**Entrance door for flats: product brief**

**Who it is for**
- Owners of flats on a shared, heated landing. They want a secure, quiet front door whose room side looks like painted, panelled joinery.
- A complete single-leaf door in its own frame, hinged on the left seen from the room, opening onto the landing.

**What it must do**
- Lock with two independent locks that take different kinds of key, plus a bolt worked only from the room.
- Resist drilling at the locks. Nothing that holds a lock may be undone from the landing.
- Keep the shut leaf in its frame if the hinges are cut off.
- Keep out draughts, smells and stairwell noise.
- Show no screw heads on the room face. A damaged room face can be exchanged without cutting metal.
- Show who is outside, over at least 150 degrees.

**What it fits**
- Wall openings 980 mm wide and 2,060 mm high, in walls 120 mm thick or more.
- Wall anchors at least 50 mm from the wall's edge.
- Standard Euro profile cylinders (DIN 18252) and 8 mm square lever spindles (EN 1906), so that owners can change them.

**Targets**
- Clear passage at least 750 x 1,900 mm with the leaf at 90 degrees or more.
- Opens at least 160 degrees.
- Whole door no more than 110 kg.
- Lever opens the latch with no more than 30 N at its middle.
- Pulls shut with no more than 150 N at the lever.

**Loads and life**
- 1,000 N hung on the free edge of the open leaf.
- 200 N pressed down on a lever's end.
- 500 N pulled on the room-side lever, 50 mm out from its axis.
- 100,000 openings, indoors.

**Volume**
- 4,000 doors a year.

The designer's answer:

## What the loads ask for

The hinges see the hung load first. I count the whole 96.5 kg as leaf and put hinges 1,560 mm apart. Then (947 N x 0.49 m + 1,000 N x 0.96 m) / 1.56 m gives about 900 N sideways at the top and bottom hinges.

A 200 N press on the end of a 118 mm lever puts 24 N m into the spindle. The 500 N pull also prises the lever over the edge of its neck, 10 mm from the axis. If the spindle gives no help, the lever's fixing sees 500 x 60 / 10 = 3,000 N.

## Filling the wall opening

The frame is 960 x 2050 mm, which leaves 10 mm for foam at each side and at the top. A casing flange reaches 17 mm over the wall. The frame's face is 55 mm wide, so the clear opening is 850 x 1940 mm.

Seven anchors sit 60 mm from the wall's edge, which is the middle of a 120 mm wall. One stands behind each hinge.

Thrown wide open, the outer lever, or a key left in the landing side, would strike the wall at about 178 degrees. A rubber-nosed wall stop, 75 mm long, therefore comes in the box; it isn't in the model yet. It is screwed to the wall at lever height, 940 mm from the hinge axis, and meets the skin where the lock stile backs it. The axis stands 23 mm off the wall and 2 mm off the skin's face, so the leaf stops (75 - 25) / 940 = 0.053 rad, or 3 degrees, short of flat. That leaves 11 mm between key and wall.

## Choices that shape the leaf

| Question | Chosen | Rejected, and why |
|---|---|---|
| Room face | 16 mm MDF, routed | Pressed steel: mouldings nearly 10 mm deep need large dies for every pattern |
| Holding the panel | Slid under folded lips, closed by a screwed strip below | Face screws show; glue prevents exchange |
| Sealing | Three steps, one soft seal on each | One seal: a single damaged spot leaks straight through |
| Leaf's hinge half | On a 5 mm strap reaching in over the stile | On the skin's hem: 900 N would enter 1.2 mm sheet 19 mm outside the stile |
| Hinge-side security | Three fixed pins that swing into the jamb | Driven bolts need a linkage across the leaf |
| Night bolt's notch | Leaning mouth, crank past dead centre | Straight notch: a push has an 11 mm lever on the crank, and about 8 N beats the detent |

## Three seals and one arm

The loops total 17.3 m. Each 10 mm seal is squeezed to 7 mm. At 12 N/m they push with 207 N, at a mean 0.487 m from the hinge axis: 101 N m. That is 119 N at the lever's axis and 139 N at the grip's far end. The 150 N target therefore allows about 13 N/m, so I buy a thin-walled sponge seal limited to 12 N/m.

The latch rests on an eccentric hexagon in the jamb. Turning it moves the latch by about 0.9 mm either way, to set the squeeze.

## A steel tray with a wooden face

The skin is 1.2 mm steel with hemmed edges. Folded 1.5 mm stiles and rails form the stepped edge, and four hat ribs support both skin and panel. Insulating board fills the bays. The leaf is 93.7 mm thick.

MDF nearly 2 m tall grows a few millimetres indoors. The panel stands on the closing strip with 6 mm free above it, and still lies 13.5 mm under the top lip. Its rim has 2.5 mm of play under the stiles' lips, taken up afterwards by 3.5 mm sponge wedges.

Under each hinge strap, two gussets tie the skin to the stile. The strap's mid-thickness is 0.7 mm from the hinge axis, so a pull in the leaf's plane hardly bends it.

## Guarding the locks

A 3 mm wear-steel plate covers all three lock cases but for 1.5 mm at their backs. Hardened guards stand in its openings at the cylinder and the keyhole, held by screws from the room side. The plate's 18 mm hole for the spindle and six 8 mm holes for sleeve nuts have no guard. The night bolt has no opening toward the landing.

The night bolt's crank turns a quarter and slides the bolt about 26 mm. It rests 6 degrees past dead centre, so a push on the bolt only presses the crank against its stop. A leaf spring on the crank's flats holds both ends of the travel.

## Holding the levers on

Dog-point screws stand in seats of one through-spindle, so a pull on one lever reaches the other lever, which bears on its rose. At the prised 3,000 N, the 3.5 mm dog sees 310 MPa in shear and the far acetal bush 35 MPa, where they bear about 800 and 60 MPa. For the 24 N m press, I count only 8 x 6 mm of spindle at the seat: about 370 MPa in shear. That calls for hardened C45 with a yield strength above 640 MPa. The standard's quenched and tempered grade has about 490 MPa, so the spindle must be left harder, and its hardness is still to be set.

## Materials and processes at 4,000 a year

| Pieces | Material | Process and what it asks |
|---|---|---|
| Jambs, head; stiles, top rail | DC01, 1.5 mm | Roll-formed, about 20,000 m of each section a year; constant section |
| Sill, bottom rail, skin, lock pockets, closing strip | DC01 | Laser and press brake; one inside radius a piece |
| Ribs | DC01, 1.2 mm | Roll-formed; flanges wide enough for spot welds |
| Mounting plates, hinge plates, straps, gussets | S235 | Blanked; rounded corners |
| Lock strip, latch box, night bolt and its faceplate | S235 | Laser-cut; threads and countersinks afterwards |
| Armour plate | Wear steel, 450 HB | Laser-cut flat, no threads |
| Strike | Stainless 304 | Laser-cut |
| Anti-lift pins | C10C | Cold-headed; no undercut |
| Levers, hubs, knob, covers, crank | Zinc | Die-cast; draft, threads and snap grooves cut later |
| Rose and oval bases; bolt cups | Acetal; ABS | Injection-moulded; even walls |
| Spindle | C45 | Sawn bar, milled seats, hardened |
| Detent and return springs | Spring steel | Formed strip; coiled wire |
| Panel | MDF | Routed, sanded, lacquered |

## What is bought

I buy both mortise locks with three 16 mm bolts each, the Euro cylinder with thumbturn, the guards, the 170 degree viewer, the hinges, the wall stop, the seals and the fasteners. These are specialist units, and the locks come with a security class.

## From weldment to hung door

1. Weld the frame with its strike, latch box and mounting plates.
2. Weld pins and gussets into the hinge stile, and strip and pockets into the lock stile. Join both, with ribs, armour and rails, to the skin.
3. Shim the leaf in its frame and weld the hinges as mated pairs. Separate the two and powder-coat them.
4. Glue in the core. Fit the locks, night bolt and guards.
5. Slide in the panel, screw on the closing strip, push in the wedges and stick on the seals.
6. Fit bases, spindles, springs, levers, cylinder, knob and viewer.
7. Hang the leaf, set the eccentric and screw the wall stop to the wall.

## Check against the brief

| Target | Verdict |
|---|---|
| Wall opening and thickness | Met: frame 960 x 2050 mm, 98 mm of it inside the wall |
| Anchors 50 mm from edge | Met: 60 mm |
| Passage 750 x 1,900 mm | Met: 766 mm past the lever at 90 degrees, 1,940 mm high |
| Opening 160 degrees | Met: about 177, where the leaf meets the wall stop |
| Mass 110 kg | Met: 96.5 kg |
| Lever 30 N | To be tested; if the latch takes 35 N, (35 N x 20 mm + 2 springs x 200 N mm) / 59 mm = 19 N |
| Shutting 150 N | To be tested: seals take up to 139 N, and the latch adds to it; if 11 N is too little for the latch, the seals must be softer |
| 1,000 N on the open leaf | To be tested: 900 N a hinge, sag unknown |
| 200 N and 500 N on levers | To be tested, once the spindle's hardness is set; dog and bush have reserve |
| 100,000 openings | To be tested |
| Two locks, inside bolt | Met: one lever key, one Euro cylinder; the night bolt's only knob is in the room |
| Drilling | To be tested: armour, both guards and the unguarded holes; if a drill reaches a bolt there, hardened washers must cover them |
| Nothing holding a lock undone outside | Met: lock screws sit in the leaf's edge, guard screws on the room side; the outer lever itself can be unscrewed, but frees no lock |
| Hinges cut | Pins enter the jamb by 14.5 mm; strength to be tested |
| Draughts, smells, noise | Three seals; to be tested |
| No screws on the room face, panel exchange | Met: covers hide the heads, and the strip unscrews from below; the leaf must come off its hinges for exchange |
| Viewer 150 degrees | Met: 170 |
| Cylinder and spindle standards | Met: 17 x 33 mm profile with 10 mm web; 8 mm square |
| 4,000 a year | Processes chosen for it; tooling cost and capacity still to be worked out |

Two weak spots remain. The sill rises 55 mm from the frame's foot, which is a step to trip over unless the floor is built up, and on the landing it can't be: the leaf swings 5 mm above that foot. I count that as a miss. Before release a low threshold must replace the sill, with the leaf's foot to suit, and be tested for draught and noise. The three sealing steps take 50 mm of height, so it has to be worked out which of them a low threshold can keep, how the seals then turn the lower corners, and what the panel stands on. The model still has the high sill and the leaf's foot that goes with it. Steel runs unbroken from landing to room, which suits a heated landing only.

design.py (build123d, millimetres) builds the pieces and their assembly, and ends with product, the parts list, where each made piece names the folder of its shop programs. Its other words: bodies: what moves as one, the first standing still; joins: how the copies of a body hold; joints: a tree, each at 0 in the pose drawn; after: joints that move first; holds_by: the pair that keeps a setting, or hand, or load; lifts_off: kept on by its weight, or free to be pulled out; stops: copies that meet at the end of a range; followers: pushed along until they touch; springs: their two ends; order: each copy with the way it comes from, and how far; show: about six seconds of the product at work; stands: false if it is held, hung or bolted down; mounted: what a wall, door or bench holds; pushed: stays until it is moved on; bends: pressed aside as the other moves; yearly: how many are made in a year; spec: the ratings, loads, sizes and flows of such a product; turn: leaves its place by turning. Part 1 of 2:

FILE: design.py
"""Steel entrance door, left-hinged and opening outward, with a routed MDF panel on the room side."""
import math

from build123d import *


# Frame. Sections are drawn in (u, y): u outward from the clear opening, y from the room face toward the landing.
OPEN_X, OPEN_Z, FACE = 425, 970, 55  # half the clear opening, and the frame's face
MID = OPEN_Z + FACE  # height of the door's middle; all other heights count from it
T, PLATE, BEND_R, FRAME_R = 1.5, 3, 1.5, 2  # sheet, plate, and the inside radii of leaf and frame
STEP1_U, STEP2_U, CASING_U = 18, 35, 82  # the two rebates and the casing's edge
STEP1_Y, STEP2_Y, DEPTH = 22.5, 92.5, 108  # the three faces that the seals land on
RETURN, CASING_RETURN = 18.5, 10
LOCK_ANCHORS, ANCHOR_W, PLUG_D = (-750, -200, 400, 750), 50, 20  # the plugged holes pass a 13 mm socket
ANCHOR_L, ANCHOR_EDGE = DEPTH - T - RETURN, 60  # the anchors keep this far from the wall's edge
ANCHOR_Y = DEPTH - CASING_RETURN - ANCHOR_EDGE

# Leaf
SEAL_W, SEAL_H, SEAL_R, SEAL_WALL, SEAL_GAP = 10, 10, 4, 0.8, 7  # a pull of 120 N at the lever squeezes all three seals by 30%
LIP_U, LIP_Y = -9, STEP1_Y + SEAL_GAP  # the lip that holds the panel
EDGE_U, SHOULDER_U, SKIN_U = 12, 31, 50
THIN, HEM, HEM_R, FOOT = 1.2, 14, 0.9, 9  # skin and ribs are of thinner sheet
SHOULDER_Y, HEM_Y = STEP2_Y + SEAL_GAP, DEPTH + SEAL_GAP
SKIN_Y = HEM_Y + THIN + 2 * HEM_R  # the skin's inner face
RIBS, RIB_W, RIB_FLANGE = (-660, -340, 340, 660), 50, 15
SLAB_X = OPEN_X + LIP_U - 1  # the core passes the lips
SLAB_H, SLAB_T = RIBS[1] - RIBS[0] - RIB_W, 70
BAYS = [-RIBS[3] - (RIB_W + SLAB_H) / 2, sum(RIBS[:2]) / 2, sum(RIBS[2:]) / 2, RIBS[3] + (RIB_W + SLAB_H) / 2]
STRIP_T, STRIP_SCREWS, STRIP_SCREW_Y = 2, (-360, -120, 120, 360), LIP_Y + 28
STRIP_HOLE, STRIP_HEAD = 3.1, 5.5  # for ISO 7050 ST2.9, which lies flush under the leaf
HINGES, HINGE_D, HINGE_L, HINGE_PIN, HINGE_LIFT, HINGE_RING = (-780, 0, 780), 20, 140, 12, 50, 2
HINGE_U, HINGE_Y = SKIN_U + 2 + HINGE_D / 2, DEPTH + PLATE + HINGE_D / 2
HINGE_PLATE_W, HINGE_PLATE_L, HINGE_PLATE_Z = 25, 55, 33.5
STRAP_W, STRAP_L, STRAP_T = HINGE_U - HINGE_D / 2 - LIP_U, 60, 5  # carries the leaf's hinge in over the stile
GUSSETS = [z + HINGE_PLATE_Z + side * (STRAP_L - PLATE) / 2 for z in HINGES for side in (-1, 1)]  # at each strap's edges
HINGE_ANCHORS = [HINGE_PLATE_Z - z for z in HINGES]  # one behind each hinge; z runs downward on that jamb
PINS, PIN_D, PIN_L, PIN_TIP, PIN_POINT, PIN_HEAD, PIN_HEAD_T = (-560, 80, 560), 14, 22, 8, 8, 20, 4

# Inner panel
PANEL_Y, PANEL_T = LIP_Y - 4, 16
BACK_Y = PANEL_Y + PANEL_T
PANEL_U, RAISED_U, REBATE, RIM_BEVEL = 9, -18, 8, 3  # the rim slides in with 2.5 of play under the lips
PANEL_FOOT = EDGE_U - PANEL_U  # it reaches down to stand on the closing strip
PANEL_HEAD = 4.5  # and stops short at the top, where the MDF has room to swell
WEDGE_W, WEDGE_T, WEDGE_L = 8, 3.5, 1900  # sponge strips take up that play afterwards
STILE_X, GROOVE = 282, 2  # the vee grooves that imitate stiles and rails
FIELDS, FIELD_INSET, FIELD_R = ((-137, 816), (-331, -191), (-816, -385)), 11, 10
MOULDING, BEVEL, COVE_W, COVE_R = 32, 4, 18, 10
COVE_Z = math.sqrt(COVE_R ** 2 - (COVE_W / 2) ** 2) - BEVEL  # centre of the cove's arc over the face

# Locks
BACKSET, LOCK_Y = 80, BACK_Y + 20
LOCK_X = OPEN_X + EDGE_U - T + PLATE - BACKSET
KEY_Z, LEVER_Z, KNOB_Z, OVAL_Z, VIEWER_Z = -87, -12, 117, 211, 453
EURO_D, EURO_WEB, EURO_H, EURO_IN, EURO_OUT, EURO_SCREW = 17, 10, 33, 45, 60, 19  # DIN 18252 profile cylinder
EURO_RISE = (EURO_H - EURO_D) / 2
CYLINDER_Z = OVAL_Z + EURO_RISE
SQUARE, SQUARE_R = 8, 0.5  # EN 1906 spindle
CASE_T, CASE_BACK, FACEPLATE_W, EAR = 24, 34, 28, 16
CASE_FRONT = BACKSET - PLATE
LEVER_CASE, NIGHT_CASE, CYLINDER_CASE = (-135, 35), (74, 139), (189, 293)  # lower and upper ends
CASES = LEVER_CASE, NIGHT_CASE, CYLINDER_CASE
LOCK_SCREWS = [z for low, high in CASES for z in (low - EAR / 2, high + EAR / 2)]
LOCK_STRIP_W, LOCK_STRIP_T = 2 * (LOCK_Y - BACK_Y - T), 5  # its edge lies on the pockets' flanges
POCKETS = (-160, 56), (56, 298)
POCKET_X = LOCK_X - CASE_BACK - 4
GUARD_W, GUARD_D, KEY_GUARD_H, GUARD_BODY, GUARD_L = 50, 40, 20, 44, 55  # guards on the cases' landing side
GUARD_SCREWS, GUARD_THREAD = ((-19, 0), (19, 0)), 16  # M6, from the room side through the case
BOLT_D, BOLT_PITCH, BOLT_RISE, THROW = 16, 24, 29, 24
BOLTS_Z = KEY_Z + BOLT_RISE, CYLINDER_Z + BOLT_RISE
CAM_R, BIT_R, ARM_R = 15, 13, 20  # reach of the cylinder's cam, the key's bit and the follower's arm
LATCH_Z, LATCH_H, LATCH_T, LATCH_OUT, LEVER_TURN = 12, 24, 14, 12, 35
SPRING_SEAT, LATCH_HEEL = 28, 62  # the ends of the latch spring
CUP_W, CUP_L, CUP_DEEP, CUP_RIM = 24, 73, 26, 3  # the bolts have room for the eccentric's range and for sag
ECCENTRIC, ECCENTRIC_L, OFFSET, BOX_T = 13, 16, 1, 4  # the hexagon and its offset hole; the latch box
ECCENTRIC_U, ECCENTRIC_Y = STEP1_U - 0.5, LOCK_Y + LATCH_T / 2 + ECCENTRIC / 2  # proud of the jamb
BOX_U = ECCENTRIC_U + ECCENTRIC_L

# Night bolt, about its spindle
CRANK_R, CRANK_W, CRANK_PIN, CRANK_FLATS, CRANK_CORNER, JOURNAL = 22, 11, 7.8, 15, 3.5, 14
DRAWN, KNEE_AT, DEAD_CENTRE, THROWN = map(math.radians, (-30, 43, 54, 60))  # the crank's angles from straight down
PIN_DRAWN, PIN_KNEE, PIN_THROWN = [Vector(math.sin(a), -math.cos(a)) * CRANK_R for a in (DRAWN, KNEE_AT, THROWN)]
NIGHT_THROW = PIN_KNEE.X - PIN_DRAWN.X + CRANK_R * (1 - math.cos(DEAD_CENTRE - KNEE_AT)) / math.sin(DEAD_CENTRE)
NIGHT_T, NIGHT_H, NIGHT_DROP, NIGHT_PLAY = 8, 22, 21.5, 0.5
NIGHT_LOW, NIGHT_HIGH = (z - KNOB_Z for z in NIGHT_CASE)
POST_D, POST_L, FLOOR_Z = 4.2, 14, -5.7
DETENT_T, DETENT_SPAN, DETENT_PRELOAD = 0.8, 55, 0.6
DETENT_Y = CRANK_FLATS / 2 - DETENT_PRELOAD
GUIDE = (NIGHT_H + NIGHT_PLAY + POST_D) / 2  # posts on both sides of the bolt guide it; the upper two also stop the crank
STOP_Y, STOP_GAP = GUIDE - NIGHT_DROP, (CRANK_W + POST_D) / 2
POSTS = [(-(STOP_GAP + STOP_Y * math.sin(DRAWN)) / math.cos(DRAWN), STOP_Y),
         (PIN_THROWN.X + math.sqrt(STOP_GAP ** 2 - (STOP_Y - PIN_THROWN.Y) ** 2), STOP_Y), (20, -NIGHT_DROP - GUIDE),
         *[(side * DETENT_SPAN / 2, DETENT_Y + DETENT_T + POST_D / 2) for side in (-1, 1)]]

# Fittings, each about its own axis, z out of the door
ROSE_D, KNOB_ROSE_D, ROSE_H, WALL = 55, 60, 11.5, 1.5
BASE_D, BASE_T, SPIGOT, BUSH_H = 52, 3, 16, 8
BARB, BARB_Z, SNAP_T, SNAP_SPAN = 0.5, 1, 1.2, 90  # a cover snaps over two barbs on springy spans of its base
CREST_Z, SNAP_GROOVE = BARB_Z + BARB, BARB + 0.1
ROSE_SCREWS, OVAL_SCREWS = ((-19, 0), (19, 0)), ((0, -30), (0, 30))
HUB_D, KNOB_D, HUB_H, KNOB_W = 34, 40, 12.5, 15
LEVER_ROSE, KNOB_ROSE = (ROSE_D, HUB_D, 5.5), (KNOB_ROSE_D, KNOB_D, 8)  # diameter, opening, edge radius
LUG_W, COIL_R, WIRE, LEG_R, LEG_END = 4, 11.5, 1.4, 2, 22  # return spring
LEG_X = (LUG_W + WIRE) / 2
LEG_ANGLE = math.degrees(math.asin((LEG_X - LEG_R) / (COIL_R + LEG_R)))  # where each leg leaves the coil
KNEE = (COIL_R + LEG_R) * math.cos(math.radians(LEG_ANGLE))
COIL_ANGLE, COIL_PITCH = 720 + 2 * LEG_ANGLE, WIRE + 0.1
COIL_RISE = COIL_PITCH * COIL_ANGLE / 360
LEVER_L, LEVER_ROOT, LEVER_TIP, NECK_D, NECK_H = 118, 11, 8.5, 21, 30
NECK_FOOT, LEVER_SEAT = 20, HUB_H - 3  # the neck stands in a recess of its hub
GRUB_D, GRUB_L, GRUB_Z, DOG_D = 5, 8, 16, 3.5  # ISO 4028
SEAT_W, SEAT_L, SEAT_DEEP = 4, 7, 2  # its dog point stands in a seat of the spindle, long enough for the leaf's tolerance
LEVER_WAVE = (0, 2, 6, 8.5, 9)  # how far the grip drops, at even steps along it
OVAL_W, OVAL_L, OVAL_H, OVAL_BEVEL = 66, 85, 9, 8
OVAL_SEAT, OVAL_STRAIGHT = OVAL_W - 2 * WALL, OVAL_L - OVAL_W
KEY_SLOT = 28, 6
KEY_D, CURTAIN_T = 5, 1
VIEWER_D, VIEWER_BORE, SHUTTER_PIVOT, VIEWER_H = 35, 16, 13, 5
VIEWER_HOLE, SPINDLE_HOLE, PILOT_D = VIEWER_BORE + 0.5, 18, 4
OUTSIDE_Y = SKIN_Y + THIN
SEAT_Z = (OUTSIDE_Y - PANEL_Y) / 2 + LEVER_SEAT + GRUB_Z  # from the spindle's middle
SPINDLE_L, KNOB_SPINDLE_L, KNOB_SPINDLE_IN = 160, 63, 3  # the last: how far it passes the bolt's middle
KNOB_GRUB_D, KNOB_GRUB_Z, CROSS_PIN_D, CROSS_PIN_L = 3, 18, 3, 16
CROSS_PIN_Z = LOCK_Y - PANEL_Y - 0.5 - CROSS_PIN_D / 2 + KNOB_SPINDLE_IN - KNOB_SPINDLE_L / 2  # just behind the knob's base
SLEEVE_D, SLEEVE_L, WASHER_T = 6, 20, 1  # sleeve nuts and washers of the through-screws

UP, DOWN = (Align.CENTER, Align.CENTER, Align.MIN), (Align.CENTER, Align.CENTER, Align.MAX)
ROOM_SIDE = [(STEP2_U, DEPTH), (STEP2_U, STEP2_Y), (STEP1_U, STEP2_Y), (STEP1_U, STEP1_Y),
             (0, STEP1_Y), (0, 0), (FACE, 0), (FACE, RETURN)]
JAMB = [(CASING_U, DEPTH - CASING_RETURN), (CASING_U, DEPTH), *ROOM_SIDE]
SILL = [(FACE, DEPTH), *ROOM_SIDE]
STEPPED = [(EDGE_U, SHOULDER_Y), (SHOULDER_U, SHOULDER_Y), (SHOULDER_U, SKIN_Y), (SHOULDER_U - FOOT, SKIN_Y)]
STILE = [(LIP_U, LIP_Y), (EDGE_U, LIP_Y), *STEPPED]
BOTTOM_RAIL = [(LIP_U, BACK_Y), (EDGE_U, BACK_Y), *STEPPED]


# ---- Folded sheet

def folded(path, t=T, r=BEND_R):
    """Sheet folded along a path; the metal lies to the left of it."""
    turns = [(Vector(b) - a).cross(Vector(c) - b).Z for a, b, c in zip(path, path[1:], path[2:])]
    with BuildSketch() as sheet:
        with BuildLine():
            FilletPolyline(*path, radius=[r + t if turn > 0 else r for turn in turns])
            offset(amount=t, side=Side.LEFT)
        make_face()
    return sheet.sketch


def mitred(path, half, t=T, r=BEND_R):
    """A folded profile along z, mitred at both ends. Walls end square and meet corner to corner; each bend has a small relief."""
    shape = folded(path, t, r)
    walls = [Edge.make_line((u, y0), (u + math.copysign(t, y0 - y1), y1)) for (u, y0), (u1, y1) in zip(path, path[1:]) if u == u1]
    bends = [arc for arc in shape.edges().filter_by(GeomType.CIRCLE) if arc.radius > r + t / 2]
    with BuildPart() as profile:
        extrude(shape, amount=half + CASING_U, both=True)
        for end, align in ((-1, DOWN), (1, UP)):
            split(bisect_by=Plane((0, 0, end * half), z_dir=(1, 0, -end)))
            for zone in (edge.bounding_box() for edge in bends + walls):
                with Locations(zone.center() + (0, 0, end * (half + zone.min.X))):
                    Box(zone.size.X, zone.size.Y, 10, align=align, mode=Mode.SUBTRACT)
    return profile.part


def punch(shape, u):
    """The slug that an opening drawn in (y, z) takes out of the wall at u."""
    return extrude(Plane.YZ.offset(u) * shape, amount=T, both=True, mode=Mode.PRIVATE)


def cylinder_profile(play=0):
    with BuildSketch() as profile:
        Circle(EURO_D / 2 + play)
        with Locations((0, -EURO_RISE - 1)):
            SlotOverall(EURO_H - 2 + 2 * play, EURO_WEB + 2 * play, rotation=90)
    return profile.sketch


def lock_openings():
    """What the fittings need through the leaf, in (x, z) about the lock line; they have 1 of play, to line up with the locks."""
    with BuildSketch() as holes:
        for z, height in ((OVAL_Z, GUARD_D), (KEY_Z, KEY_GUARD_H)):
            with Locations((0, z)):
                SlotOverall(GUARD_W + 2, height + 2)
                with Locations(*OVAL_SCREWS):
                    Circle(SLEEVE_D / 2 + 1)
        with Locations((0, LEVER_Z)):
            Circle(SPINDLE_HOLE / 2)
            with Locations(*ROSE_SCREWS):
                Circle(SLEEVE_D / 2 + 1)
    return holes.sketch


# ---- Frame

def jamb(floor, anchors):
    """floor: the end, -1 or 1 along z, that stands on the floor."""
    with BuildPart() as part:
        add(mitred(JAMB, OPEN_Z, r=FRAME_R))
        split(bisect_by=Plane((0, 0, floor * MID), z_dir=(0, 0, -floor)))
        with BuildSketch(mode=Mode.PRIVATE) as holes:
            with Locations(*[(ANCHOR_Y, z) for z in anchors]):
                Circle(PLUG_D / 2)
        add(punch(holes.sketch, STEP1_U), mode=Mode.SUBTRACT)
    return part.part


def make_hinge_jamb():
    with BuildPart() as part:
        add(jamb(1, HINGE_ANCHORS))
        with BuildSketch(mode=Mode.PRIVATE) as holes:  # the anti-lift pins swing in on an arc
            with Locations(*[(LOCK_Y + 4, z) for z in PINS]):
                SlotOverall(PIN_D + 12, PIN_D + 4)
        add(punch(holes.sketch, STEP1_U), mode=Mode.SUBTRACT)
    return part.part


def strike_openings(margin):
    with BuildSketch() as holes:
        with Locations(*[(LOCK_Y, z) for z in BOLTS_Z]):
            SlotOverall(CUP_L + 2 * margin, CUP_W + 2 * margin, rotation=90)
        with Locations((LOCK_Y, KNOB_Z - NIGHT_DROP)):
            RectangleRounded(NIGHT_T + 4 + 2 * margin, NIGHT_H + 6 + 2 * margin, 1)
        with Locations((LOCK_Y - 1, LATCH_Z)):
            RectangleRounded(LATCH_T + 5, LATCH_H + 6, 2)
        with Locations((ECCENTRIC_Y, LATCH_Z)):  # narrower than the latch, which rides over it and drops only when the door is shut
            Circle(ECCENTRIC / math.sqrt(3) + OFFSET + 0.5)
    return holes.sketch


def make_lock_jamb():
    with BuildPart() as part:
        add(jamb(-1, LOCK_ANCHORS))
        add(punch(strike_openings(CUP_RIM + 1), STEP1_U), mode=Mode.SUBTRACT)
    return part.part


def make_head():
    return mitred(JAMB, OPEN_X, r=FRAME_R)


def make_sill():
    return mitred(SILL, OPEN_X, r=FRAME_R)


def make_mounting_plate():
    with BuildPart() as plate:
        with BuildSketch():
            RectangleRounded(ANCHOR_L, ANCHOR_W, 2)
            with Locations((ANCHOR_Y - RETURN - ANCHOR_L / 2, 0)):
                Circle(5.5, mode=Mode.SUBTRACT)  # for a 10 mm frame anchor
        extrude(amount=PLATE)
    return plate.part


def make_strike():
    with BuildPart() as strike:
        with BuildSketch():
            with Locations((LOCK_Y, sum(BOLTS_Z) / 2)):
                RectangleRounded(52, BOLTS_Z[1] - BOLTS_Z[0] + CUP_L + 40, 3)
            add(strike_openings(0.1), mode=Mode.SUBTRACT)
        extrude(amount=T)
    return strike.part


def make_bolt_cup():
    with BuildPart() as cup:
        with BuildSketch():
            SlotOverall(CUP_L + 2 * CUP_RIM, CUP_W + 2 * CUP_RIM)
        extrude(amount=-WALL)
        with BuildSketch():
            SlotOverall(CUP_L, CUP_W)
        extrude(amount=CUP_DEEP, taper=1)
        with BuildSketch(Plane.XY.offset(-WALL)):
            SlotOverall(CUP_L - 2 * WALL, CUP_W - 2 * WALL)
        extrude(amount=CUP_DEEP, taper=1, mode=Mode.SUBTRACT)
        fillet(cup.edges().filter_by_position(Axis.Z, CUP_DEEP - WALL - 0.01, CUP_DEEP - WALL + 0.01), 0.6)
    return cup.part


def make_latch_box():
    leg, side = BOX_U - STEP1_U - 2 * T, LATCH_H / 2 + 8
    with BuildPart() as box:
        extrude(folded([(-leg, -side), (BOX_T, -side), (BOX_T, side), (-leg, side)], BOX_T, BOX_T), amount=12, both=True)
        with Locations(Rot(0, 90, 0)):
            Hole(2)  # M4
    return box.part


def make_eccentric():
    with BuildPart() as eccentric:
        with BuildSketch():
            RegularPolygon(ECCENTRIC / 2, 6, major_radius=False)
        extrude(amount=-ECCENTRIC_L)
        with Locations((OFFSET, 0)):
            CounterSinkHole(2.25, 4.5, counter_sink_angle=90)
    return eccentric.part


def make_hinge_plate():
    with BuildPart() as plate:
        with BuildSketch():
            RectangleRounded(HINGE_PLATE_W, HINGE_PLATE_L, 2)
        extrude(amount=PLATE)
    return plate.part


# ---- Leaf

def make_skin():
    fold = SKIN_U - HEM_R - THIN
    with BuildPart() as skin:
        with BuildSketch() as blank:
            Rectangle(2 * (OPEN_X + fold), 2 * (OPEN_Z + fold))
            chamfer(blank.vertices(), 1)  # leaves a gap between the hems, which a weld closes
            with Locations((LOCK_X, 0)):
                add(lock_openings(), mode=Mode.SUBTRACT)
            with Locations((0, VIEWER_Z)):
                Circle(VIEWER_HOLE / 2, mode=Mode.SUBTRACT)
        extrude(amount=-THIN)
        for angle, across, half in ((0, OPEN_X, OPEN_Z), (90, OPEN_Z, OPEN_X), (180, OPEN_X, OPEN_Z), (270, OPEN_Z, OPEN_X)):
            with BuildPart(mode=Mode.PRIVATE) as hem:
                with BuildSketch(Plane.XZ):
                    with Locations(Location((fold, HEM_R), 180)):
                        Circle(HEM_R + THIN)
                        Circle(HEM_R, mode=Mode.SUBTRACT)
                    split(bisect_by=Plane.YZ.offset(fold))
                extrude(amount=half + fold - 1, both=True)
                with BuildSketch(Plane.XY.offset(2 * HEM_R)):
                    leg = SKIN_U - HEM
                    Polygon((leg, 1 - half - leg), (fold, 1 - half - fold), (fold, half + fold - 1), (leg, half + leg - 1), align=None)
                extrude(amount=THIN)
            add(Rot(0, 0, angle) * Pos(across, 0) * hem.part)
    return skin.part


def make_hinge_stile():
    with BuildPart() as stile:
        add(mitred(STILE, OPEN_Z))
        with BuildSketch(mode=Mode.PRIVATE) as holes:
            with Locations(*[(LOCK_Y, z) for z in PINS]):
                Circle(PIN_D / 2 + 0.5)
        add(punch(holes.sketch, EDGE_U), mode=Mode.SUBTRACT)
    return stile.part


def make_hinge_strap():
    with BuildPart() as strap:
        with BuildSketch():
            RectangleRounded(STRAP_W, STRAP_L, 3)
        extrude(amount=STRAP_T)
    return strap.part


def make_hinge_gusset():
    """Fills the stile's section, and ties the skin under a strap to the stile's web."""
    web, wall, toe = EDGE_U - T, SHOULDER_U - T, SHOULDER_U - FOOT - 1
    with BuildPart() as gusset:
        with BuildSketch() as outline:
            Polygon((LIP_U, BACK_Y + 2), (web, BACK_Y + 2), (web, SHOULDER_Y + T), (wall, SHOULDER_Y + T), (wall, SKIN_Y - T),
                    (toe, SKIN_Y - T), (toe - 3, SKIN_Y), (LIP_U, SKIN_Y), align=None)
            fillet(outline.vertices(), 2)
        extrude(amount=PLATE)
    return gusset.part


def make_lock_stile():
    with BuildPart() as stile:
        add(mitred(STILE, OPEN_Z))
        with BuildSketch(mode=Mode.PRIVATE) as windows:
            for low, high in CASES:
                with Locations((LOCK_Y, (low + high) / 2)):
                    RectangleRounded(FACEPLATE_W + 1, high - low + 2 * EAR + 1, 2)
        add(punch(windows.sketch, EDGE_U), mode=Mode.SUBTRACT)
    return stile.part


def make_top_rail():
    return mitred(STILE, OPEN_X)


def strip_holes(d):
    with BuildSketch() as holes:
        with Locations(*[(STRIP_SCREW_Y, x) for x in STRIP_SCREWS]):
            Circle(d / 2)
    return holes.sketch


def make_bottom_rail():
    with BuildPart() as rail:
        add(mitred(BOTTOM_RAIL, OPEN_X))
        add(punch(strip_holes(2.3), EDGE_U), mode=Mode.SUBTRACT)
    return rail.part

def make_closing_strip():
    under = EDGE_U + STRIP_T
    with BuildPart() as strip:
        add(mitred([(LIP_U, LIP_Y), (under, LIP_Y), (under, STRIP_SCREW_Y + 14)], OPEN_X, STRIP_T, STRIP_T))
        with Locations(Plane.YZ.offset(under)), Locations(*[(STRIP_SCREW_Y, x) for x in STRIP_SCREWS]):
            CounterSinkHole(STRIP_HOLE / 2, STRIP_HEAD / 2, counter_sink_angle=90)
    return strip.part


def make_rib():
    w, foot, top = RIB_W / 2, RIB_W / 2 + RIB_FLANGE, SKIN_Y - THIN
    with BuildPart() as rib:
        hat = folded([(-foot, top), (-w, top), (-w, BACK_Y), (w, BACK_Y), (w, top), (foot, top)], THIN)
        extrude(hat, amount=OPEN_X + EDGE_U - T, both=True)
    return rib.part

def pocket(low, high):
    """A Z that boxes in a lock; its foot points away, so that the torch reaches the lock strip."""
    back, foot = POCKET_X - LOCK_X, SKIN_Y - T
    with BuildPart() as box:
        zed = folded([(back - RIB_FLANGE, foot), (back, foot), (back, BACK_Y), (CASE_FRONT, BACK_Y)])
        extrude(Pos(0, 0, low) * zed, amount=high - low, dir=(0, 0, 1))
        with BuildSketch(Plane.XZ):
            add(lock_openings())
            with Locations((0, KNOB_Z)):
                Circle(SPINDLE_HOLE / 2)
        extrude(amount=-LOCK_Y, mode=Mode.SUBTRACT)
    return box.part


def make_lower_pocket():
    return pocket(*POCKETS[0])


def make_upper_pocket():
    return pocket(*POCKETS[1])


def make_lock_strip():
    with BuildPart() as strip:
        with BuildSketch():
            with Locations((0, (LOCK_SCREWS[0] + LOCK_SCREWS[-1]) / 2)):
                RectangleRounded(LOCK_STRIP_W, LOCK_SCREWS[-1] - LOCK_SCREWS[0] + 24, 2)
            for low, high in CASES:
                with Locations((0, (low + high) / 2)):
                    RectangleRounded(CASE_T + 1, high - low + 2, 1.5, mode=Mode.SUBTRACT)
            with Locations(*[(0, z) for z in LOCK_SCREWS]):
                Circle(2, mode=Mode.SUBTRACT)  # M4
        extrude(amount=LOCK_STRIP_T)
    return strip.part


def make_armour_plate():
    """Lies on the skin before all three lock cases, against drilling."""
    low, high = LEVER_CASE[0], CYLINDER_CASE[1]
    with BuildPart() as plate:
        with BuildSketch():
            with Locations(((CASE_FRONT - CASE_BACK) / 2 + 1.5, (low + high) / 2)):
                RectangleRounded(CASE_BACK + CASE_FRONT, high - low, 3)
            add(lock_openings(), mode=Mode.SUBTRACT)
        extrude(amount=PLATE)
    return plate.part


def make_anti_lift_pin():
    with BuildPart() as pin:
        with BuildSketch(Plane.XZ) as outline:
            Polygon((0, -PIN_HEAD_T), (PIN_HEAD / 2, -PIN_HEAD_T), (PIN_HEAD / 2, 0), (PIN_D / 2, 0),
                    (PIN_D / 2, PIN_L - PIN_POINT), (PIN_TIP / 2, PIN_L), (0, PIN_L), align=None)
            fillet([v for v in outline.vertices() if v.X > 0], 0.5)
        revolve(axis=Axis.Z)
    return pin.part


def slab(width, height):
    with BuildPart() as board:
        Box(SLAB_T, height, width)
    return board.part


def make_core_slab():
    return slab(2 * SLAB_X, SLAB_H)


def make_viewer_slab():
    with BuildPart() as board:
        add(make_core_slab())
        with Locations(Location((0, VIEWER_Z - BAYS[2], 0), (0, 90, 0))):
            Hole(VIEWER_BORE / 2 + 1)
    return board.part


def make_middle_slab():
    return slab(SLAB_X + POCKET_X, RIBS[2] - RIBS[1] - RIB_W)


def field_sizes():
    """Middle, width and height of each field, over its moulding."""
    return [((low + high) / 2, 2 * (STILE_X - FIELD_INSET), high - low - 2 * FIELD_INSET) for low, high in FIELDS]


def make_panel():
    half_w, half_h = OPEN_X + RAISED_U, OPEN_Z + RAISED_U
    with BuildPart() as panel:
        Box(2 * half_w, 2 * half_h, REBATE, align=DOWN)
        chamfer(panel.edges().group_by(Axis.Z)[-1], RIM_BEVEL)
        with BuildSketch(Pos(0, -(PANEL_FOOT + PANEL_HEAD) / 2, -REBATE)):  # the rim that slides under the lips
            Rectangle(2 * (OPEN_X + PANEL_U), 2 * (OPEN_Z + PANEL_U) + PANEL_FOOT - PANEL_HEAD)
        extrude(amount=REBATE - PANEL_T)
        for middle, w, h in field_sizes():
            with BuildSketch(Pos(0, middle)):
                RectangleRounded(w, h, FIELD_R)
            extrude(amount=-BEVEL, taper=45, mode=Mode.SUBTRACT)
            with BuildSketch(Pos(0, middle, -BEVEL)):
                Rectangle(w - 2 * (MOULDING - BEVEL), h - 2 * (MOULDING - BEVEL))
            extrude(amount=BEVEL, taper=45)
            x, y = (w - MOULDING) / 2, (h - MOULDING) / 2
            with BuildLine(Pos(0, middle, COVE_Z)) as path:
                Polyline((0, -y), (x, -y), (x, y), (-x, y), (-x, -y), close=True)
            with BuildSketch(Plane.YZ):
                with Locations(Location((middle - y, COVE_Z), 90)):
                    Circle(COVE_R)
            sweep(path=path.line, transition=Transition.ROUND, mode=Mode.SUBTRACT)
        vee = GROOVE * math.sqrt(2)
        with BuildSketch(Plane.XZ):
            with Locations((-STILE_X, 0), (STILE_X, 0)):
                Rectangle(vee, vee, rotation=45)
        extrude(amount=half_h, both=True, mode=Mode.SUBTRACT)
        with BuildSketch(Plane.YZ):
            with Locations(*[(z, 0) for field in FIELDS for z in field]):
                Rectangle(vee, vee, rotation=45)
        extrude(amount=STILE_X, both=True, mode=Mode.SUBTRACT)
        extrude(Pos(LOCK_X, 0) * lock_openings(), amount=-PANEL_T, mode=Mode.SUBTRACT)
        with Locations((0, VIEWER_Z)):
            Hole(VIEWER_HOLE / 2)
        with Locations((LOCK_X, KNOB_Z)):
            Hole(SPINDLE_HOLE / 2)
            with Locations(*ROSE_SCREWS):
                Hole(PILOT_D / 2)
    return panel.part


def make_panel_wedge():
    with BuildPart() as wedge:
        Box(WEDGE_W, WEDGE_L, WEDGE_T, align=DOWN)
        chamfer(wedge.edges().filter_by(Axis.Y).sort_by(Axis.X)[-2:], 1)
    return wedge.part


def seal(u):
    """A loop of hollow D profile, mitred at the corners; u is its middle."""
    x, y = OPEN_X + u, OPEN_Z + u
    with BuildPart() as loop:
        with BuildLine() as path:
            Polyline((0, -y), (x, -y), (x, y), (-x, y), (-x, -y), close=True)
        with BuildSketch(Plane.YZ):
            for wall, mode in ((0, Mode.ADD), (SEAL_WALL, Mode.SUBTRACT)):
                with BuildSketch(mode=mode) as dee:
                    with Locations((-y, SEAL_H / 2)):
                        Rectangle(SEAL_W - 2 * wall, SEAL_H - 2 * wall)
                    fillet(dee.vertices().group_by(Axis.Y)[-1], SEAL_R - wall)
        sweep(path=path.line, transition=Transition.RIGHT)
    return loop.part


# ---- Night bolt: x toward the leaf's edge, y up, z toward the room

def faceplate(low, high):
    """The plate in the leaf's edge, for a case from low to high."""
    with BuildPart() as plate:
        with BuildSketch(Plane.YZ.offset(CASE_FRONT)):
            with Locations(((low + high) / 2, 0)):
                RectangleRounded(high - low + 2 * EAR, FACEPLATE_W, 2)
        extrude(amount=PLATE)
        with Locations(Plane.YZ.offset(BACKSET)), Locations((low - EAR / 2, 0), (high + EAR / 2, 0)):
            CounterSinkHole(2.25, 4.5, counter_sink_angle=90)
    return plate.part


def make_night_faceplate():
    with BuildPart() as plate:
        add(faceplate(NIGHT_LOW, NIGHT_HIGH))
        with Locations((BACKSET, -NIGHT_DROP)):
            Box(2 * PLATE, NIGHT_H + NIGHT_PLAY, NIGHT_T + NIGHT_PLAY, mode=Mode.SUBTRACT)
    return plate.part


def make_night_case():
    top = FLOOR_Z + POST_L
    with BuildPart() as case:
        tray = folded([(NIGHT_LOW, top), (NIGHT_LOW, FLOOR_Z), (NIGHT_HIGH, FLOOR_Z), (NIGHT_HIGH, top)])
        extrude(Plane.YZ.offset(-CASE_BACK) * tray, amount=CASE_BACK + CASE_FRONT, dir=(1, 0, 0))
        Hole(JOURNAL / 2 + 0.15)
        with Locations(*POSTS):
            Hole(POST_D / 2)
    return case.part


def make_night_cover():
    with BuildPart() as cover:
        with BuildSketch():
            with Locations(((CASE_FRONT - CASE_BACK - 0.5) / 2, (NIGHT_LOW + NIGHT_HIGH) / 2)):
                RectangleRounded(CASE_BACK + CASE_FRONT - 0.5, NIGHT_HIGH - NIGHT_LOW, 1)
            Circle(JOURNAL / 2 + 0.15, mode=Mode.SUBTRACT)
            with Locations(*POSTS):
                Circle(1.7, mode=Mode.SUBTRACT)
        extrude(amount=T)
    return cover.part


def make_night_bolt():
    """The crank's pin runs in a notch whose mouth leans forward. Thrown, the pin stands there past dead centre,
    so that a push on the bolt only presses the crank against its stop."""
    tail, knee = PIN_DRAWN.X - 12, Vector(PIN_DRAWN.X, PIN_KNEE.Y)
    mouth = knee + Vector(math.cos(DEAD_CENTRE), math.sin(DEAD_CENTRE)) * NIGHT_H
    with BuildPart() as bolt:
        with BuildSketch() as outline:
            with Locations(((tail + BACKSET) / 2, -NIGHT_DROP)):
                Rectangle(BACKSET - tail, NIGHT_H)
            for end in (Vector(knee.X, -CRANK_R - 0.5), mouth):
                SlotCenterPoint((knee + end) / 2, end, CRANK_PIN + 0.3, mode=Mode.SUBTRACT)
            corners = outline.vertices().group_by(Axis.Y)
            fillet(corners[0] + corners[-1], 0.5)
        extrude(amount=NIGHT_T / 2, both=True)
    return bolt.part


def socket(z, depth, draft=1.8, play=0.1):
    """A square hole for the spindle, from z to its narrow end at z + depth."""
    with BuildPart() as core:
        with BuildSketch(Plane.XY.offset(z + depth)):
            RectangleRounded(SQUARE + play, SQUARE + play, SQUARE_R)
        extrude(amount=-depth, taper=-draft)
    return core.part


def make_crank():
    arm, top = NIGHT_T / 2 + 0.3, FLOOR_Z + POST_L - 0.2
    with BuildPart() as crank:
        with BuildSketch(Plane.XY.offset(arm)):
            Circle(12)
            SlotCenterPoint(PIN_DRAWN / 2, PIN_DRAWN, CRANK_W)
        extrude(amount=top - arm, taper=2)
        with BuildSketch(Plane.XY.offset(arm)):  # the flats on which the detent spring bears
            RectangleRounded(CRANK_FLATS, CRANK_FLATS, CRANK_CORNER)
        extrude(amount=-arm - NIGHT_T / 2, taper=0.6)
        with BuildSketch(Plane.XY.offset(arm)):
            with Locations(PIN_DRAWN):
                Circle(CRANK_PIN / 2)
        extrude(amount=-7, taper=0.6)
        with Locations((0, 0, FLOOR_Z)):
            Cylinder(JOURNAL / 2, POST_L + T, align=UP)
        add(socket(FLOOR_Z + POST_L + T, -POST_L + 0.5), mode=Mode.SUBTRACT)
    return crank.part


def make_detent_spring():
    x, y = DETENT_SPAN / 2 + 5 * DETENT_T + 0.3, DETENT_Y
    with BuildPart() as spring:
        extrude(folded([(-x, y + 8), (-x, y), (x, y), (x, y + 8)], DETENT_T, 4 * DETENT_T), amount=NIGHT_T / 2, both=True)
    return spring.part


# ---- Fittings

def base_plate(seat, straight=0):
    """Lies in a cover whose seat has round ends, straight apart. The barbs' 45 degree catch lets a prised cover go."""
    r = seat / 2 - 0.2
    with BuildPart() as plate:
        with BuildSketch():
            SlotOverall(2 * r + straight, 2 * r, rotation=90)
            with PolarLocations(straight / 2, 2, 90):
                SlotArc(CenterArc((0, 0), r - SNAP_T - 0.75, -SNAP_SPAN / 2, SNAP_SPAN), 1.5, mode=Mode.SUBTRACT)
        extrude(amount=BASE_T)
        for side in (-1, 1):
            centre = (0, side * straight / 2, 0)
            with BuildSketch(Pos(centre) * Rot(0, 0, side * 90 - 6) * Rot(90, 0, 0)):
                Polygon((r - 0.2, BARB_Z - 0.4), (seat / 2 + BARB, CREST_Z), (r - 0.2, BASE_T), align=None)
            revolve(axis=Axis(centre, (0, 0, 1)), revolution_arc=12)
    return plate.part


def pry_notch(seat, straight=0):
    """Takes a screwdriver's tip under a cover's lower rim, beside the barb."""
    return Pos(0, -straight / 2) * Rot(0, 0, -60) * Pos(seat / 2 + 1.5, 0) * Box(7, 5, BARB_Z, align=UP, mode=Mode.PRIVATE)


def grooved(casting, seat, straight=0):
    """A cover with the groove for the barbs."""
    with BuildPart() as cover:
        add(casting)
        with BuildSketch(Plane.XY.offset(BARB_Z)):
            SlotOverall(seat + 2 * SNAP_GROOVE + straight, seat + 2 * SNAP_GROOVE, rotation=90)
        extrude(amount=BASE_T - BARB_Z, mode=Mode.SUBTRACT)
    return cover.part


def make_rose_base():
    with BuildPart() as base:
        add(base_plate(BASE_D))
        with BuildSketch(Plane.XY.offset(BASE_T)):  # the bush in which the hub turns
            Circle(SPIGOT / 2 + 1.8)
        extrude(amount=BUSH_H - BASE_T, taper=1)
        with BuildSketch(Plane.XY.offset(BASE_T)):  # the lug that the return spring straddles
            with Locations((0, LEG_END - 1.5)):
                RectangleRounded(LUG_W, 3, 0.5)
        extrude(amount=BUSH_H - BASE_T - 0.3, taper=0.6)
        with BuildSketch(Plane.XY.offset(CREST_Z)):
            Circle(SPIGOT / 2 + 0.1)
        extrude(amount=BUSH_H, taper=-0.6, mode=Mode.SUBTRACT)
        Hole(6)  # passes the spindle, but not the knob spindle's pin
        with Locations(*ROSE_SCREWS):
            Hole(SLEEVE_D / 2 + 0.15)
    return base.part


def rose_casting(d, opening, edge):
    with BuildPart() as cover:
        with BuildSketch(Plane.XZ) as outline:
            r = opening / 2 + 0.3
            Polygon((BASE_D / 2, 0), (d / 2, 0), (d / 2 - 0.3, ROSE_H), (r, ROSE_H), (r, ROSE_H - WALL),
                    (BASE_D / 2 - 0.3, ROSE_H - WALL), align=None)
            fillet(outline.vertices().group_by(Axis.Y)[-1].sort_by(Axis.X)[-1], edge)
            fillet(outline.vertices().group_by(Axis.Y)[-2].sort_by(Axis.X)[-1], 3.5)
        revolve(axis=Axis.Z)
        add(pry_notch(BASE_D), mode=Mode.SUBTRACT)
    return cover.part


def make_lever_rose():
    return grooved(rose_casting(*LEVER_ROSE), BASE_D)


def make_knob_rose():
    return grooved(rose_casting(*KNOB_ROSE), BASE_D)


def rotor(d):
    """A disc that turns in a rose: its spigot runs in the base and its flange lies under the cover."""
    with BuildPart() as disc:
        with BuildSketch(Plane.XZ) as outline:
            flange = ROSE_H - WALL - 0.2
            Polygon((0, 2), (SPIGOT / 2 - 0.1, 2), (SPIGOT / 2, BUSH_H), (d / 2 + 2, BUSH_H), (d / 2 + 2, flange),
                    (d / 2, flange), (d / 2 - 0.1, HUB_H), (0, HUB_H), align=None)
            fillet(outline.vertices().group_by(Axis.Y)[-2].sort_by(Axis.X)[0], 0.4)
            fillet(outline.vertices().group_by(Axis.Y)[-1].sort_by(Axis.X)[-1], 1)
        revolve(axis=Axis.Z)
    return disc.part


def make_hub():
    with BuildPart() as hub:
        add(rotor(HUB_D))
        with BuildSketch(Plane.XY.offset(BUSH_H)):  # the lug that winds the return spring
            with Locations((0, COIL_R + 5)):
                Circle(LUG_W / 2)
        extrude(amount=BASE_T + 0.3 - BUSH_H, taper=0.6)
        with BuildSketch(Plane.XY.offset(LEVER_SEAT)):
            Circle(NECK_FOOT / 2 + 0.1)
        extrude(amount=HUB_H - LEVER_SEAT, taper=-1, mode=Mode.SUBTRACT)
        add(socket(2, LEVER_SEAT - 2), mode=Mode.SUBTRACT)
    return hub.part


def knob_casting():
    with BuildPart() as knob:
        add(rotor(KNOB_D))
        with BuildSketch(Plane.XY.offset(HUB_H)):
            RectangleRounded(KNOB_W, 36, 6)
        wing = extrude(amount=15, taper=3)
        fillet(wing.edges().group_by(Axis.Z)[0], 0.6)
        fillet(knob.edges().group_by(Axis.Z)[-1], 3)
        add(socket(2, HUB_H + 10, 0.6), mode=Mode.SUBTRACT)
        with BuildSketch(Plane.XY.offset(BUSH_H)):  # cored from behind
            with Locations((0, -11.5), (0, 11.5)):
                Circle(3)
        extrude(amount=15, taper=2, mode=Mode.SUBTRACT)
    return knob.part


def tapped(casting, d, z):
    """A casting with the thread for a grub screw, from -x into its socket."""
    with BuildPart() as part:
        add(casting)
        with BuildSketch(Plane.YZ):
            with Locations((0, z)):
                Circle(d / 2)
        extrude(amount=-NECK_D, mode=Mode.SUBTRACT)
    return part.part


def make_knob():
    return tapped(knob_casting(), KNOB_GRUB_D, KNOB_GRUB_Z)


def grip(hand, wall=0):
    """The lever's half-round grip, or the hollow that lies one wall inside it; hand is -1 or 1, the way along y that it drops."""
    with BuildPart() as bar:
        for k, drop in enumerate(LEVER_WAVE):
            s = k / (len(LEVER_WAVE) - 1)
            with BuildSketch(Pos(-s * LEVER_L, hand * drop, NECK_H) * Rot(0, 90 + 2 * s, 0)):
                Circle(LEVER_ROOT + s * (LEVER_TIP - LEVER_ROOT) - wall)
        loft()
        if not wall:
            fillet(bar.faces().sort_by(Axis.X)[0].edges(), 3)
        split(bisect_by=Plane.XY.offset(NECK_H))
    return bar.part


def lever_casting(hand):
    with BuildPart() as casting:
        with Locations((0, 0, NECK_H)):
            Sphere(LEVER_ROOT, 0, 90, 180, rotation=(0, 0, -90), align=None)
        add(grip(hand))
        with BuildPart(mode=Mode.SUBTRACT):  # cored from behind
            add(grip(hand, 3.5))
            split(bisect_by=Plane((-NECK_D / 2 - 0.3, 0, NECK_H), z_dir=(-20, 0, -1)))
            split(bisect_by=Plane((4 - LEVER_L, 0, NECK_H), z_dir=(20, 0, -1)))
        Cone(NECK_FOOT / 2, NECK_D / 2, NECK_H, align=UP)
        add(socket(0, NECK_H + LEVER_ROOT - 3.5, 0.6, -0.15), mode=Mode.SUBTRACT)  # 0.15 of play at the spindle's end
    return casting.part


def make_inner_lever():
    return tapped(lever_casting(-1), GRUB_D, GRUB_Z)


def make_outer_lever():
    return tapped(lever_casting(1), GRUB_D, GRUB_Z)


def make_return_spring():
    with BuildPart() as spring:
        with BuildLine() as wire:
            coil = Rot(0, 0, 90 - LEG_ANGLE) * Helix(COIL_PITCH, COIL_RISE, COIL_R, mode=Mode.PRIVATE)
            add(coil)
            for end, side in ((0, 1), (1, -1)):
                z = end * COIL_RISE
                TangentArc((side * LEG_X, KNEE, z), coil @ end, tangent=(0, -1, 0))
                Line((side * LEG_X, KNEE, z), (side * LEG_X, LEG_END, z))
        with BuildSketch(Plane.XZ.offset(-LEG_END)):
            with Locations((LEG_X, 0)):
                Circle(WIRE / 2)
        sweep(path=wire.line)
    return spring.part


def spindle(length):
    with BuildPart() as bar:
        with BuildSketch():
            RectangleRounded(SQUARE, SQUARE, SQUARE_R)
        extrude(amount=length / 2, both=True)
    return bar.part


def make_spindle():
    with BuildPart() as bar:  # a pull on one lever passes through it to the other, which bears on its rose
        add(spindle(SPINDLE_L))
        with BuildSketch(Plane.YZ.offset(-SQUARE / 2)):
            with Locations((0, -SEAT_Z), (0, SEAT_Z)):
                SlotOverall(SEAT_L, SEAT_W, rotation=90)
        extrude(amount=SEAT_DEEP, mode=Mode.SUBTRACT)
    return bar.part


def make_knob_spindle():
    with BuildPart() as bar:  # its cross pin holds the knob on the door
        add(spindle(KNOB_SPINDLE_L))
        with Locations(Location((0, 0, CROSS_PIN_Z), (0, 90, 0))):
            Hole(CROSS_PIN_D / 2)
    return bar.part


def make_oval_base():
    with BuildPart() as base:
        add(base_plate(OVAL_SEAT, OVAL_STRAIGHT))
        with BuildSketch():
            Circle(GUARD_D / 2 + 0.5)
            with Locations(*OVAL_SCREWS):
                Circle(SLEEVE_D / 2 + 0.15)
        extrude(amount=BASE_T, mode=Mode.SUBTRACT)
    return base.part

def oval_casting(opening):
    slope = math.degrees(math.atan2(OVAL_BEVEL, OVAL_H - BASE_T))
    with BuildPart() as cover:
        with BuildSketch():
            SlotOverall(OVAL_L, OVAL_W, rotation=90)
        extrude(amount=BASE_T + 1, taper=2)
        extrude(cover.faces().sort_by(Axis.Z)[-1], amount=OVAL_H - BASE_T - 1, taper=slope + 4)
        fillet([e for e in cover.edges() if e.bounding_box().min.Z > BASE_T and e.bounding_box().size.Z < 0.01], 2)
        with BuildSketch():
            SlotOverall(OVAL_SEAT + OVAL_STRAIGHT, OVAL_SEAT, rotation=90)
        seat = extrude(amount=BASE_T, taper=1, mode=Mode.SUBTRACT)
        extrude(seat.faces().sort_by(Axis.Z)[-1], amount=OVAL_H - WALL - BASE_T, taper=slope + 4, mode=Mode.SUBTRACT)
        fillet(cover.edges().filter_by_position(Axis.Z, OVAL_H - WALL - 0.01, OVAL_H - WALL + 0.01), 1)
        extrude(opening, amount=OVAL_H, dir=(0, 0, 1), mode=Mode.SUBTRACT)
        add(pry_notch(OVAL_SEAT, OVAL_STRAIGHT), mode=Mode.SUBTRACT)
    return cover.part


def cylinder_casting():
    return oval_casting(Pos(0, EURO_RISE) * cylinder_profile(0.3))


def guard_casting():
    return oval_casting(Circle(GUARD_D / 2 + 0.5))


def keyhole_casting():
    return oval_casting(SlotOverall(*KEY_SLOT))


def make_cylinder_oval():
    return grooved(cylinder_casting(), OVAL_SEAT, OVAL_STRAIGHT)


def make_guard_oval():
    return grooved(guard_casting(), OVAL_SEAT, OVAL_STRAIGHT)


def make_keyhole_oval():
    return grooved(keyhole_casting(), OVAL_SEAT, OVAL_STRAIGHT)

def make_curtain():
    with BuildPart() as curtain:  # narrows the key slot against dust and draught; the key's bit parts its slit
        with BuildSketch():
            RectangleRounded(KEY_SLOT[0] + 10, 20, 2)
            SlotOverall(KEY_SLOT[0], 0.6, mode=Mode.SUBTRACT)
            Circle(KEY_D / 2 + 0.1, mode=Mode.SUBTRACT)
        extrude(amount=CURTAIN_T)
    return curtain.part


# ---- Bought units. The locks lie like the night bolt, with y counted from the door's middle.

def lock_case(low, high, bolts, keyhole):
    with BuildPart() as case:
        with Locations(((CASE_FRONT - CASE_BACK) / 2, (low + high) / 2)):
            Box(CASE_BACK + CASE_FRONT, high - low, CASE_T)
            Box(CASE_BACK + CASE_FRONT - 4, high - low - 4, CASE_T - 4, mode=Mode.SUBTRACT)
        add(faceplate(low, high))
        with Locations(Plane.YZ.offset(BACKSET)), Locations((bolts, 0)), GridLocations(BOLT_PITCH, 0, 3, 1):
            Hole(BOLT_D / 2 + 0.1, 10)
        with Locations((0, keyhole)), Locations(*GUARD_SCREWS):  # bushes for the guard's screws
            Cylinder(4.5, CASE_T)
            Hole(3.3)
    return case.part


def keyway():
    with BuildSketch() as hole:
        Circle(KEY_D / 2 + 0.1)
        Rectangle(2 * BIT_R + 1, 3.4)
    return hole.sketch


def make_lever_lock():
    with BuildPart() as case:
        add(lock_case(*LEVER_CASE, BOLTS_Z[0], KEY_Z))
        with Locations((SPRING_SEAT - 1, LATCH_Z)):  # guides the latch's stem and seats its spring
            Box(2, LATCH_H, CASE_T - 2)
            Cylinder(3.1, 2, rotation=(0, 90, 0), mode=Mode.SUBTRACT)
        with Locations((BACKSET, LATCH_Z)):
            Box(12, LATCH_H + 0.2, LATCH_T + 0.2, mode=Mode.SUBTRACT)
        with Locations((0, LEVER_Z)):
            Hole(8.1)
            with Locations(*ROSE_SCREWS):
                Hole(4)
        with Locations((0, KEY_Z)):
            with Locations(*OVAL_SCREWS):
                Hole(4)
        extrude(Pos(0, KEY_Z) * keyway(), amount=CASE_T, both=True, mode=Mode.SUBTRACT)
    return case.part


def make_cylinder_lock():
    with BuildPart() as case:
        add(lock_case(*CYLINDER_CASE, BOLTS_Z[1], OVAL_Z))
        extrude(Pos(0, CYLINDER_Z) * cylinder_profile(0.15), amount=CASE_T, both=True, mode=Mode.SUBTRACT)
        with Locations((0, OVAL_Z + OVAL_SCREWS[1][1])):
            Hole(4)
        with Locations(Plane.YZ.offset(BACKSET)), Locations((CYLINDER_Z - EURO_SCREW, 0)):
            CounterSinkHole(2.75, 5.6, BACKSET + 12, 90)
    return case.part


def guard(height):
    """Stands on a lock's case and reaches out through the armour plate; z toward the landing."""
    with BuildPart() as block:
        with BuildSketch():
            SlotOverall(GUARD_W, height)
        extrude(amount=GUARD_BODY)
        with Locations(*GUARD_SCREWS):
            Cylinder(3, GUARD_THREAD, align=UP, mode=Mode.SUBTRACT)
    return block.part


def make_cylinder_guard():
    with BuildPart() as cup:  # closed over the cylinder's end; the slotted disc that turns with the key is part of it
        add(guard(GUARD_D))
        with Locations((0, 0, GUARD_BODY)):
            Cone(GUARD_D / 2 - 0.1, GUARD_D / 2 - 0.5, GUARD_L - GUARD_BODY, align=UP)
        extrude(Pos(0, EURO_RISE) * cylinder_profile(0.3), amount=EURO_OUT - CASE_T / 2 + 1, dir=(0, 0, 1), mode=Mode.SUBTRACT)
        with Locations((0, EURO_RISE, GUARD_L)):
            Cone(7, 9.5, 3, align=DOWN, mode=Mode.SUBTRACT)
            Box(3, 10, GUARD_L, align=DOWN, mode=Mode.SUBTRACT)
    return cup.part


def make_keyhole_guard():
    with BuildPart() as block:  # its funnel and keyway lead the key to the lock
        add(guard(KEY_GUARD_H))
        extrude(keyway(), amount=GUARD_BODY, dir=(0, 0, 1), mode=Mode.SUBTRACT)
        with BuildSketch(Plane.XY.offset(GUARD_BODY)):
            SlotOverall(2 * BIT_R + 10, 12)
        extrude(amount=-10, taper=25, mode=Mode.SUBTRACT)
    return block.part


def bolt_set(reach):
    """Three bolts on their carrier, about the axis of the cam or key that steps it through two notches."""
    edge, step, bar = reach - 4, THROW / 2, CASE_FRONT - THROW - 5
    entry = math.sqrt(reach ** 2 - edge ** 2)
    with BuildPart() as bolts:
        with BuildSketch():
            with Locations((-28, edge)):
                Rectangle(bar + 28, 7.5, align=Align.MIN)
            with Locations((-entry, edge), (-entry - step, edge)):
                Rectangle(2 * entry - step, 4.5, align=Align.MIN, mode=Mode.SUBTRACT)
        extrude(amount=4, both=True)
        with Locations((bar, BOLT_RISE)):
            Box(6, 2 * BOLT_PITCH + BOLT_D + 2, CASE_T - 4.4)
        with BuildSketch(Plane.YZ.offset(bar)):
            with Locations((BOLT_RISE, 0)), GridLocations(BOLT_PITCH, 0, 3, 1):
                Circle(BOLT_D / 2)
        extrude(amount=BACKSET - bar)
        chamfer(bolts.edges().group_by(Axis.X)[-1], 1)
    return bolts.part


def make_latch():
    tail = ARM_R * math.sin(math.radians(LEVER_TURN / 2)) - 3  # the face that the follower's arm pulls
    with BuildPart() as latch:
        with BuildSketch(Plane.XZ):
            tip, y = BACKSET + LATCH_OUT, LATCH_T / 2
            Polygon((LATCH_HEEL, -y), (tip, -y), (tip, 2 - y), (BACKSET, y), (LATCH_HEEL, y), align=None)
        extrude(amount=LATCH_H / 2, both=True)
        with BuildSketch(Plane.YZ.offset(tail)):
            Circle(3)
        extrude(amount=LATCH_HEEL - tail)
        with Locations((tail - 1.5, 0)):
            Box(3, 14, CASE_T - 4.4)
    return latch.part


def make_follower():
    with BuildPart() as follower:
        Cylinder(8, CASE_T)
        Cylinder(11, CASE_T - 4.2)
        with BuildSketch(Plane.XY.offset(3.5)):
            with PolarLocations(ARM_R / 2, 1, 90 - LEVER_TURN / 2):
                Rectangle(ARM_R, 4)
            with PolarLocations(ARM_R, 1, 90 - LEVER_TURN / 2):
                Circle(3)
        extrude(amount=6)
        Box(SQUARE + 0.1, SQUARE + 0.1, CASE_T, mode=Mode.SUBTRACT)
    return follower.part


def make_key():
    with BuildPart() as key:
        with Locations((0, 0, CASE_T / 2)):
            Cylinder(KEY_D / 2, 105, align=DOWN)
        chamfer(key.edges().group_by(Axis.Z)[-1], 0.8)
        with BuildSketch():  # the double bit
            SlotOverall(2 * BIT_R, 3)
        extrude(amount=CASE_T / 2 - 2.2, both=True)
        with BuildSketch(Plane.XZ):
            with Locations((0, CASE_T / 2 - 115)):
                Ellipse(17, 13)
            with Locations((0, CASE_T / 2 - 121)):
                Circle(3, mode=Mode.SUBTRACT)
        extrude(amount=1.5, both=True)
    return key.part


def make_cylinder():
    with BuildPart() as body:
        extrude(Pos(0, 0, -EURO_OUT) * cylinder_profile(), amount=EURO_IN + EURO_OUT, dir=(0, 0, 1))
        Cylinder(CAM_R + 0.3, 9.6, mode=Mode.SUBTRACT)
        Hole(6.05)
        with Locations(Location((0, -EURO_SCREW, 0), (0, 90, 0))):
            Hole(2.5)  # M5
    return body.part


def make_thumbturn():
    with BuildPart() as plug:
        with Locations((0, 0, -EURO_OUT)):
            Cylinder(6, EURO_IN + EURO_OUT + 2, align=UP)
            Box(2.2, 9, 30, align=UP, mode=Mode.SUBTRACT)  # keyway
        with BuildSketch():  # the cam
            Circle(EURO_D / 2 - 0.1)
            SlotCenterPoint((0, -6), (0, 3 - CAM_R), 6)
        extrude(amount=4.65, both=True)
        with BuildPart() as wing:
            with Locations((0, 0, EURO_IN + 1)):
                Cone(EURO_D / 2, 13, 5, align=UP)
            with BuildSketch(Plane.XY.offset(EURO_IN + 6)):
                Circle(13)
            extrude(amount=3)
            with BuildSketch(Plane.XY.offset(EURO_IN + 6)):
                RectangleRounded(16, 32, 6, rotation=15)
            extrude(amount=17, taper=4)
            fillet(wing.edges().group_by(Axis.Z)[-1], 3.5)
    return plug.part


def make_viewer_tube():
    with BuildPart() as tube:
        Cylinder(14, 4, align=UP)
        chamfer(tube.edges().group_by(Axis.Z)[-1], 2)
        Cylinder(VIEWER_BORE / 2, 65, align=DOWN)
        Hole(7)
    return tube.part


def make_viewer_lens():
    with BuildPart() as lens:
        Cylinder(7, 4.5, align=UP)
        fillet(lens.edges().group_by(Axis.Z)[-1], 0.5)
    return lens.part


def make_eyepiece():
    with BuildPart() as eyepiece:
        Cylinder(VIEWER_D / 2, VIEWER_H, align=UP)
        fillet(eyepiece.edges().group_by(Axis.Z)[-1], 1)
        Cylinder(7, 55, align=DOWN)
        Hole(5)
        with Locations((0, SHUTTER_PIVOT, VIEWER_H)):  # the shutter's rivet
            Cylinder(1, 1.3, align=UP)
        with Locations((0, SHUTTER_PIVOT, VIEWER_H + 1.3)):
            Cone(1.8, 1.2, 0.7, align=UP)
    return eyepiece.part


def make_shutter():
    with BuildPart() as shutter:
        Cylinder(VIEWER_D / 2 - 1.5, 1.2, align=UP)
        with PolarLocations(SHUTTER_PIVOT, 1, -50):
            Cone(2, 1.2, 3.5, align=UP)
        with Locations((0, SHUTTER_PIVOT)):
            Hole(1.05)
    return shutter.part


def hinge_barrel(side):
    with BuildPart() as barrel:
        with BuildSketch(Plane.XY.offset(side * HINGE_RING / 2)):
            Circle(HINGE_D / 2)
        extrude(amount=side * (HINGE_L - HINGE_RING) / 2)
        fillet(barrel.edges().filter_by(GeomType.CIRCLE).sort_by(Axis.Z)[::side][-1], 7.2)
    return barrel.part


def make_lower_hinge():
    with BuildPart() as half:
        add(hinge_barrel(-1))
        with Locations((0, 0, HINGE_LIFT)):
            Cylinder(HINGE_PIN / 2, HINGE_LIFT + HINGE_RING, align=DOWN)
        chamfer(half.edges().group_by(Axis.Z)[-1], 1.8)
    return half.part


def make_upper_hinge():
    with BuildPart() as half:
        add(hinge_barrel(1))
        Cylinder(HINGE_PIN / 2 + 0.1, HINGE_LIFT + 1, align=UP, mode=Mode.SUBTRACT)
    return half.part
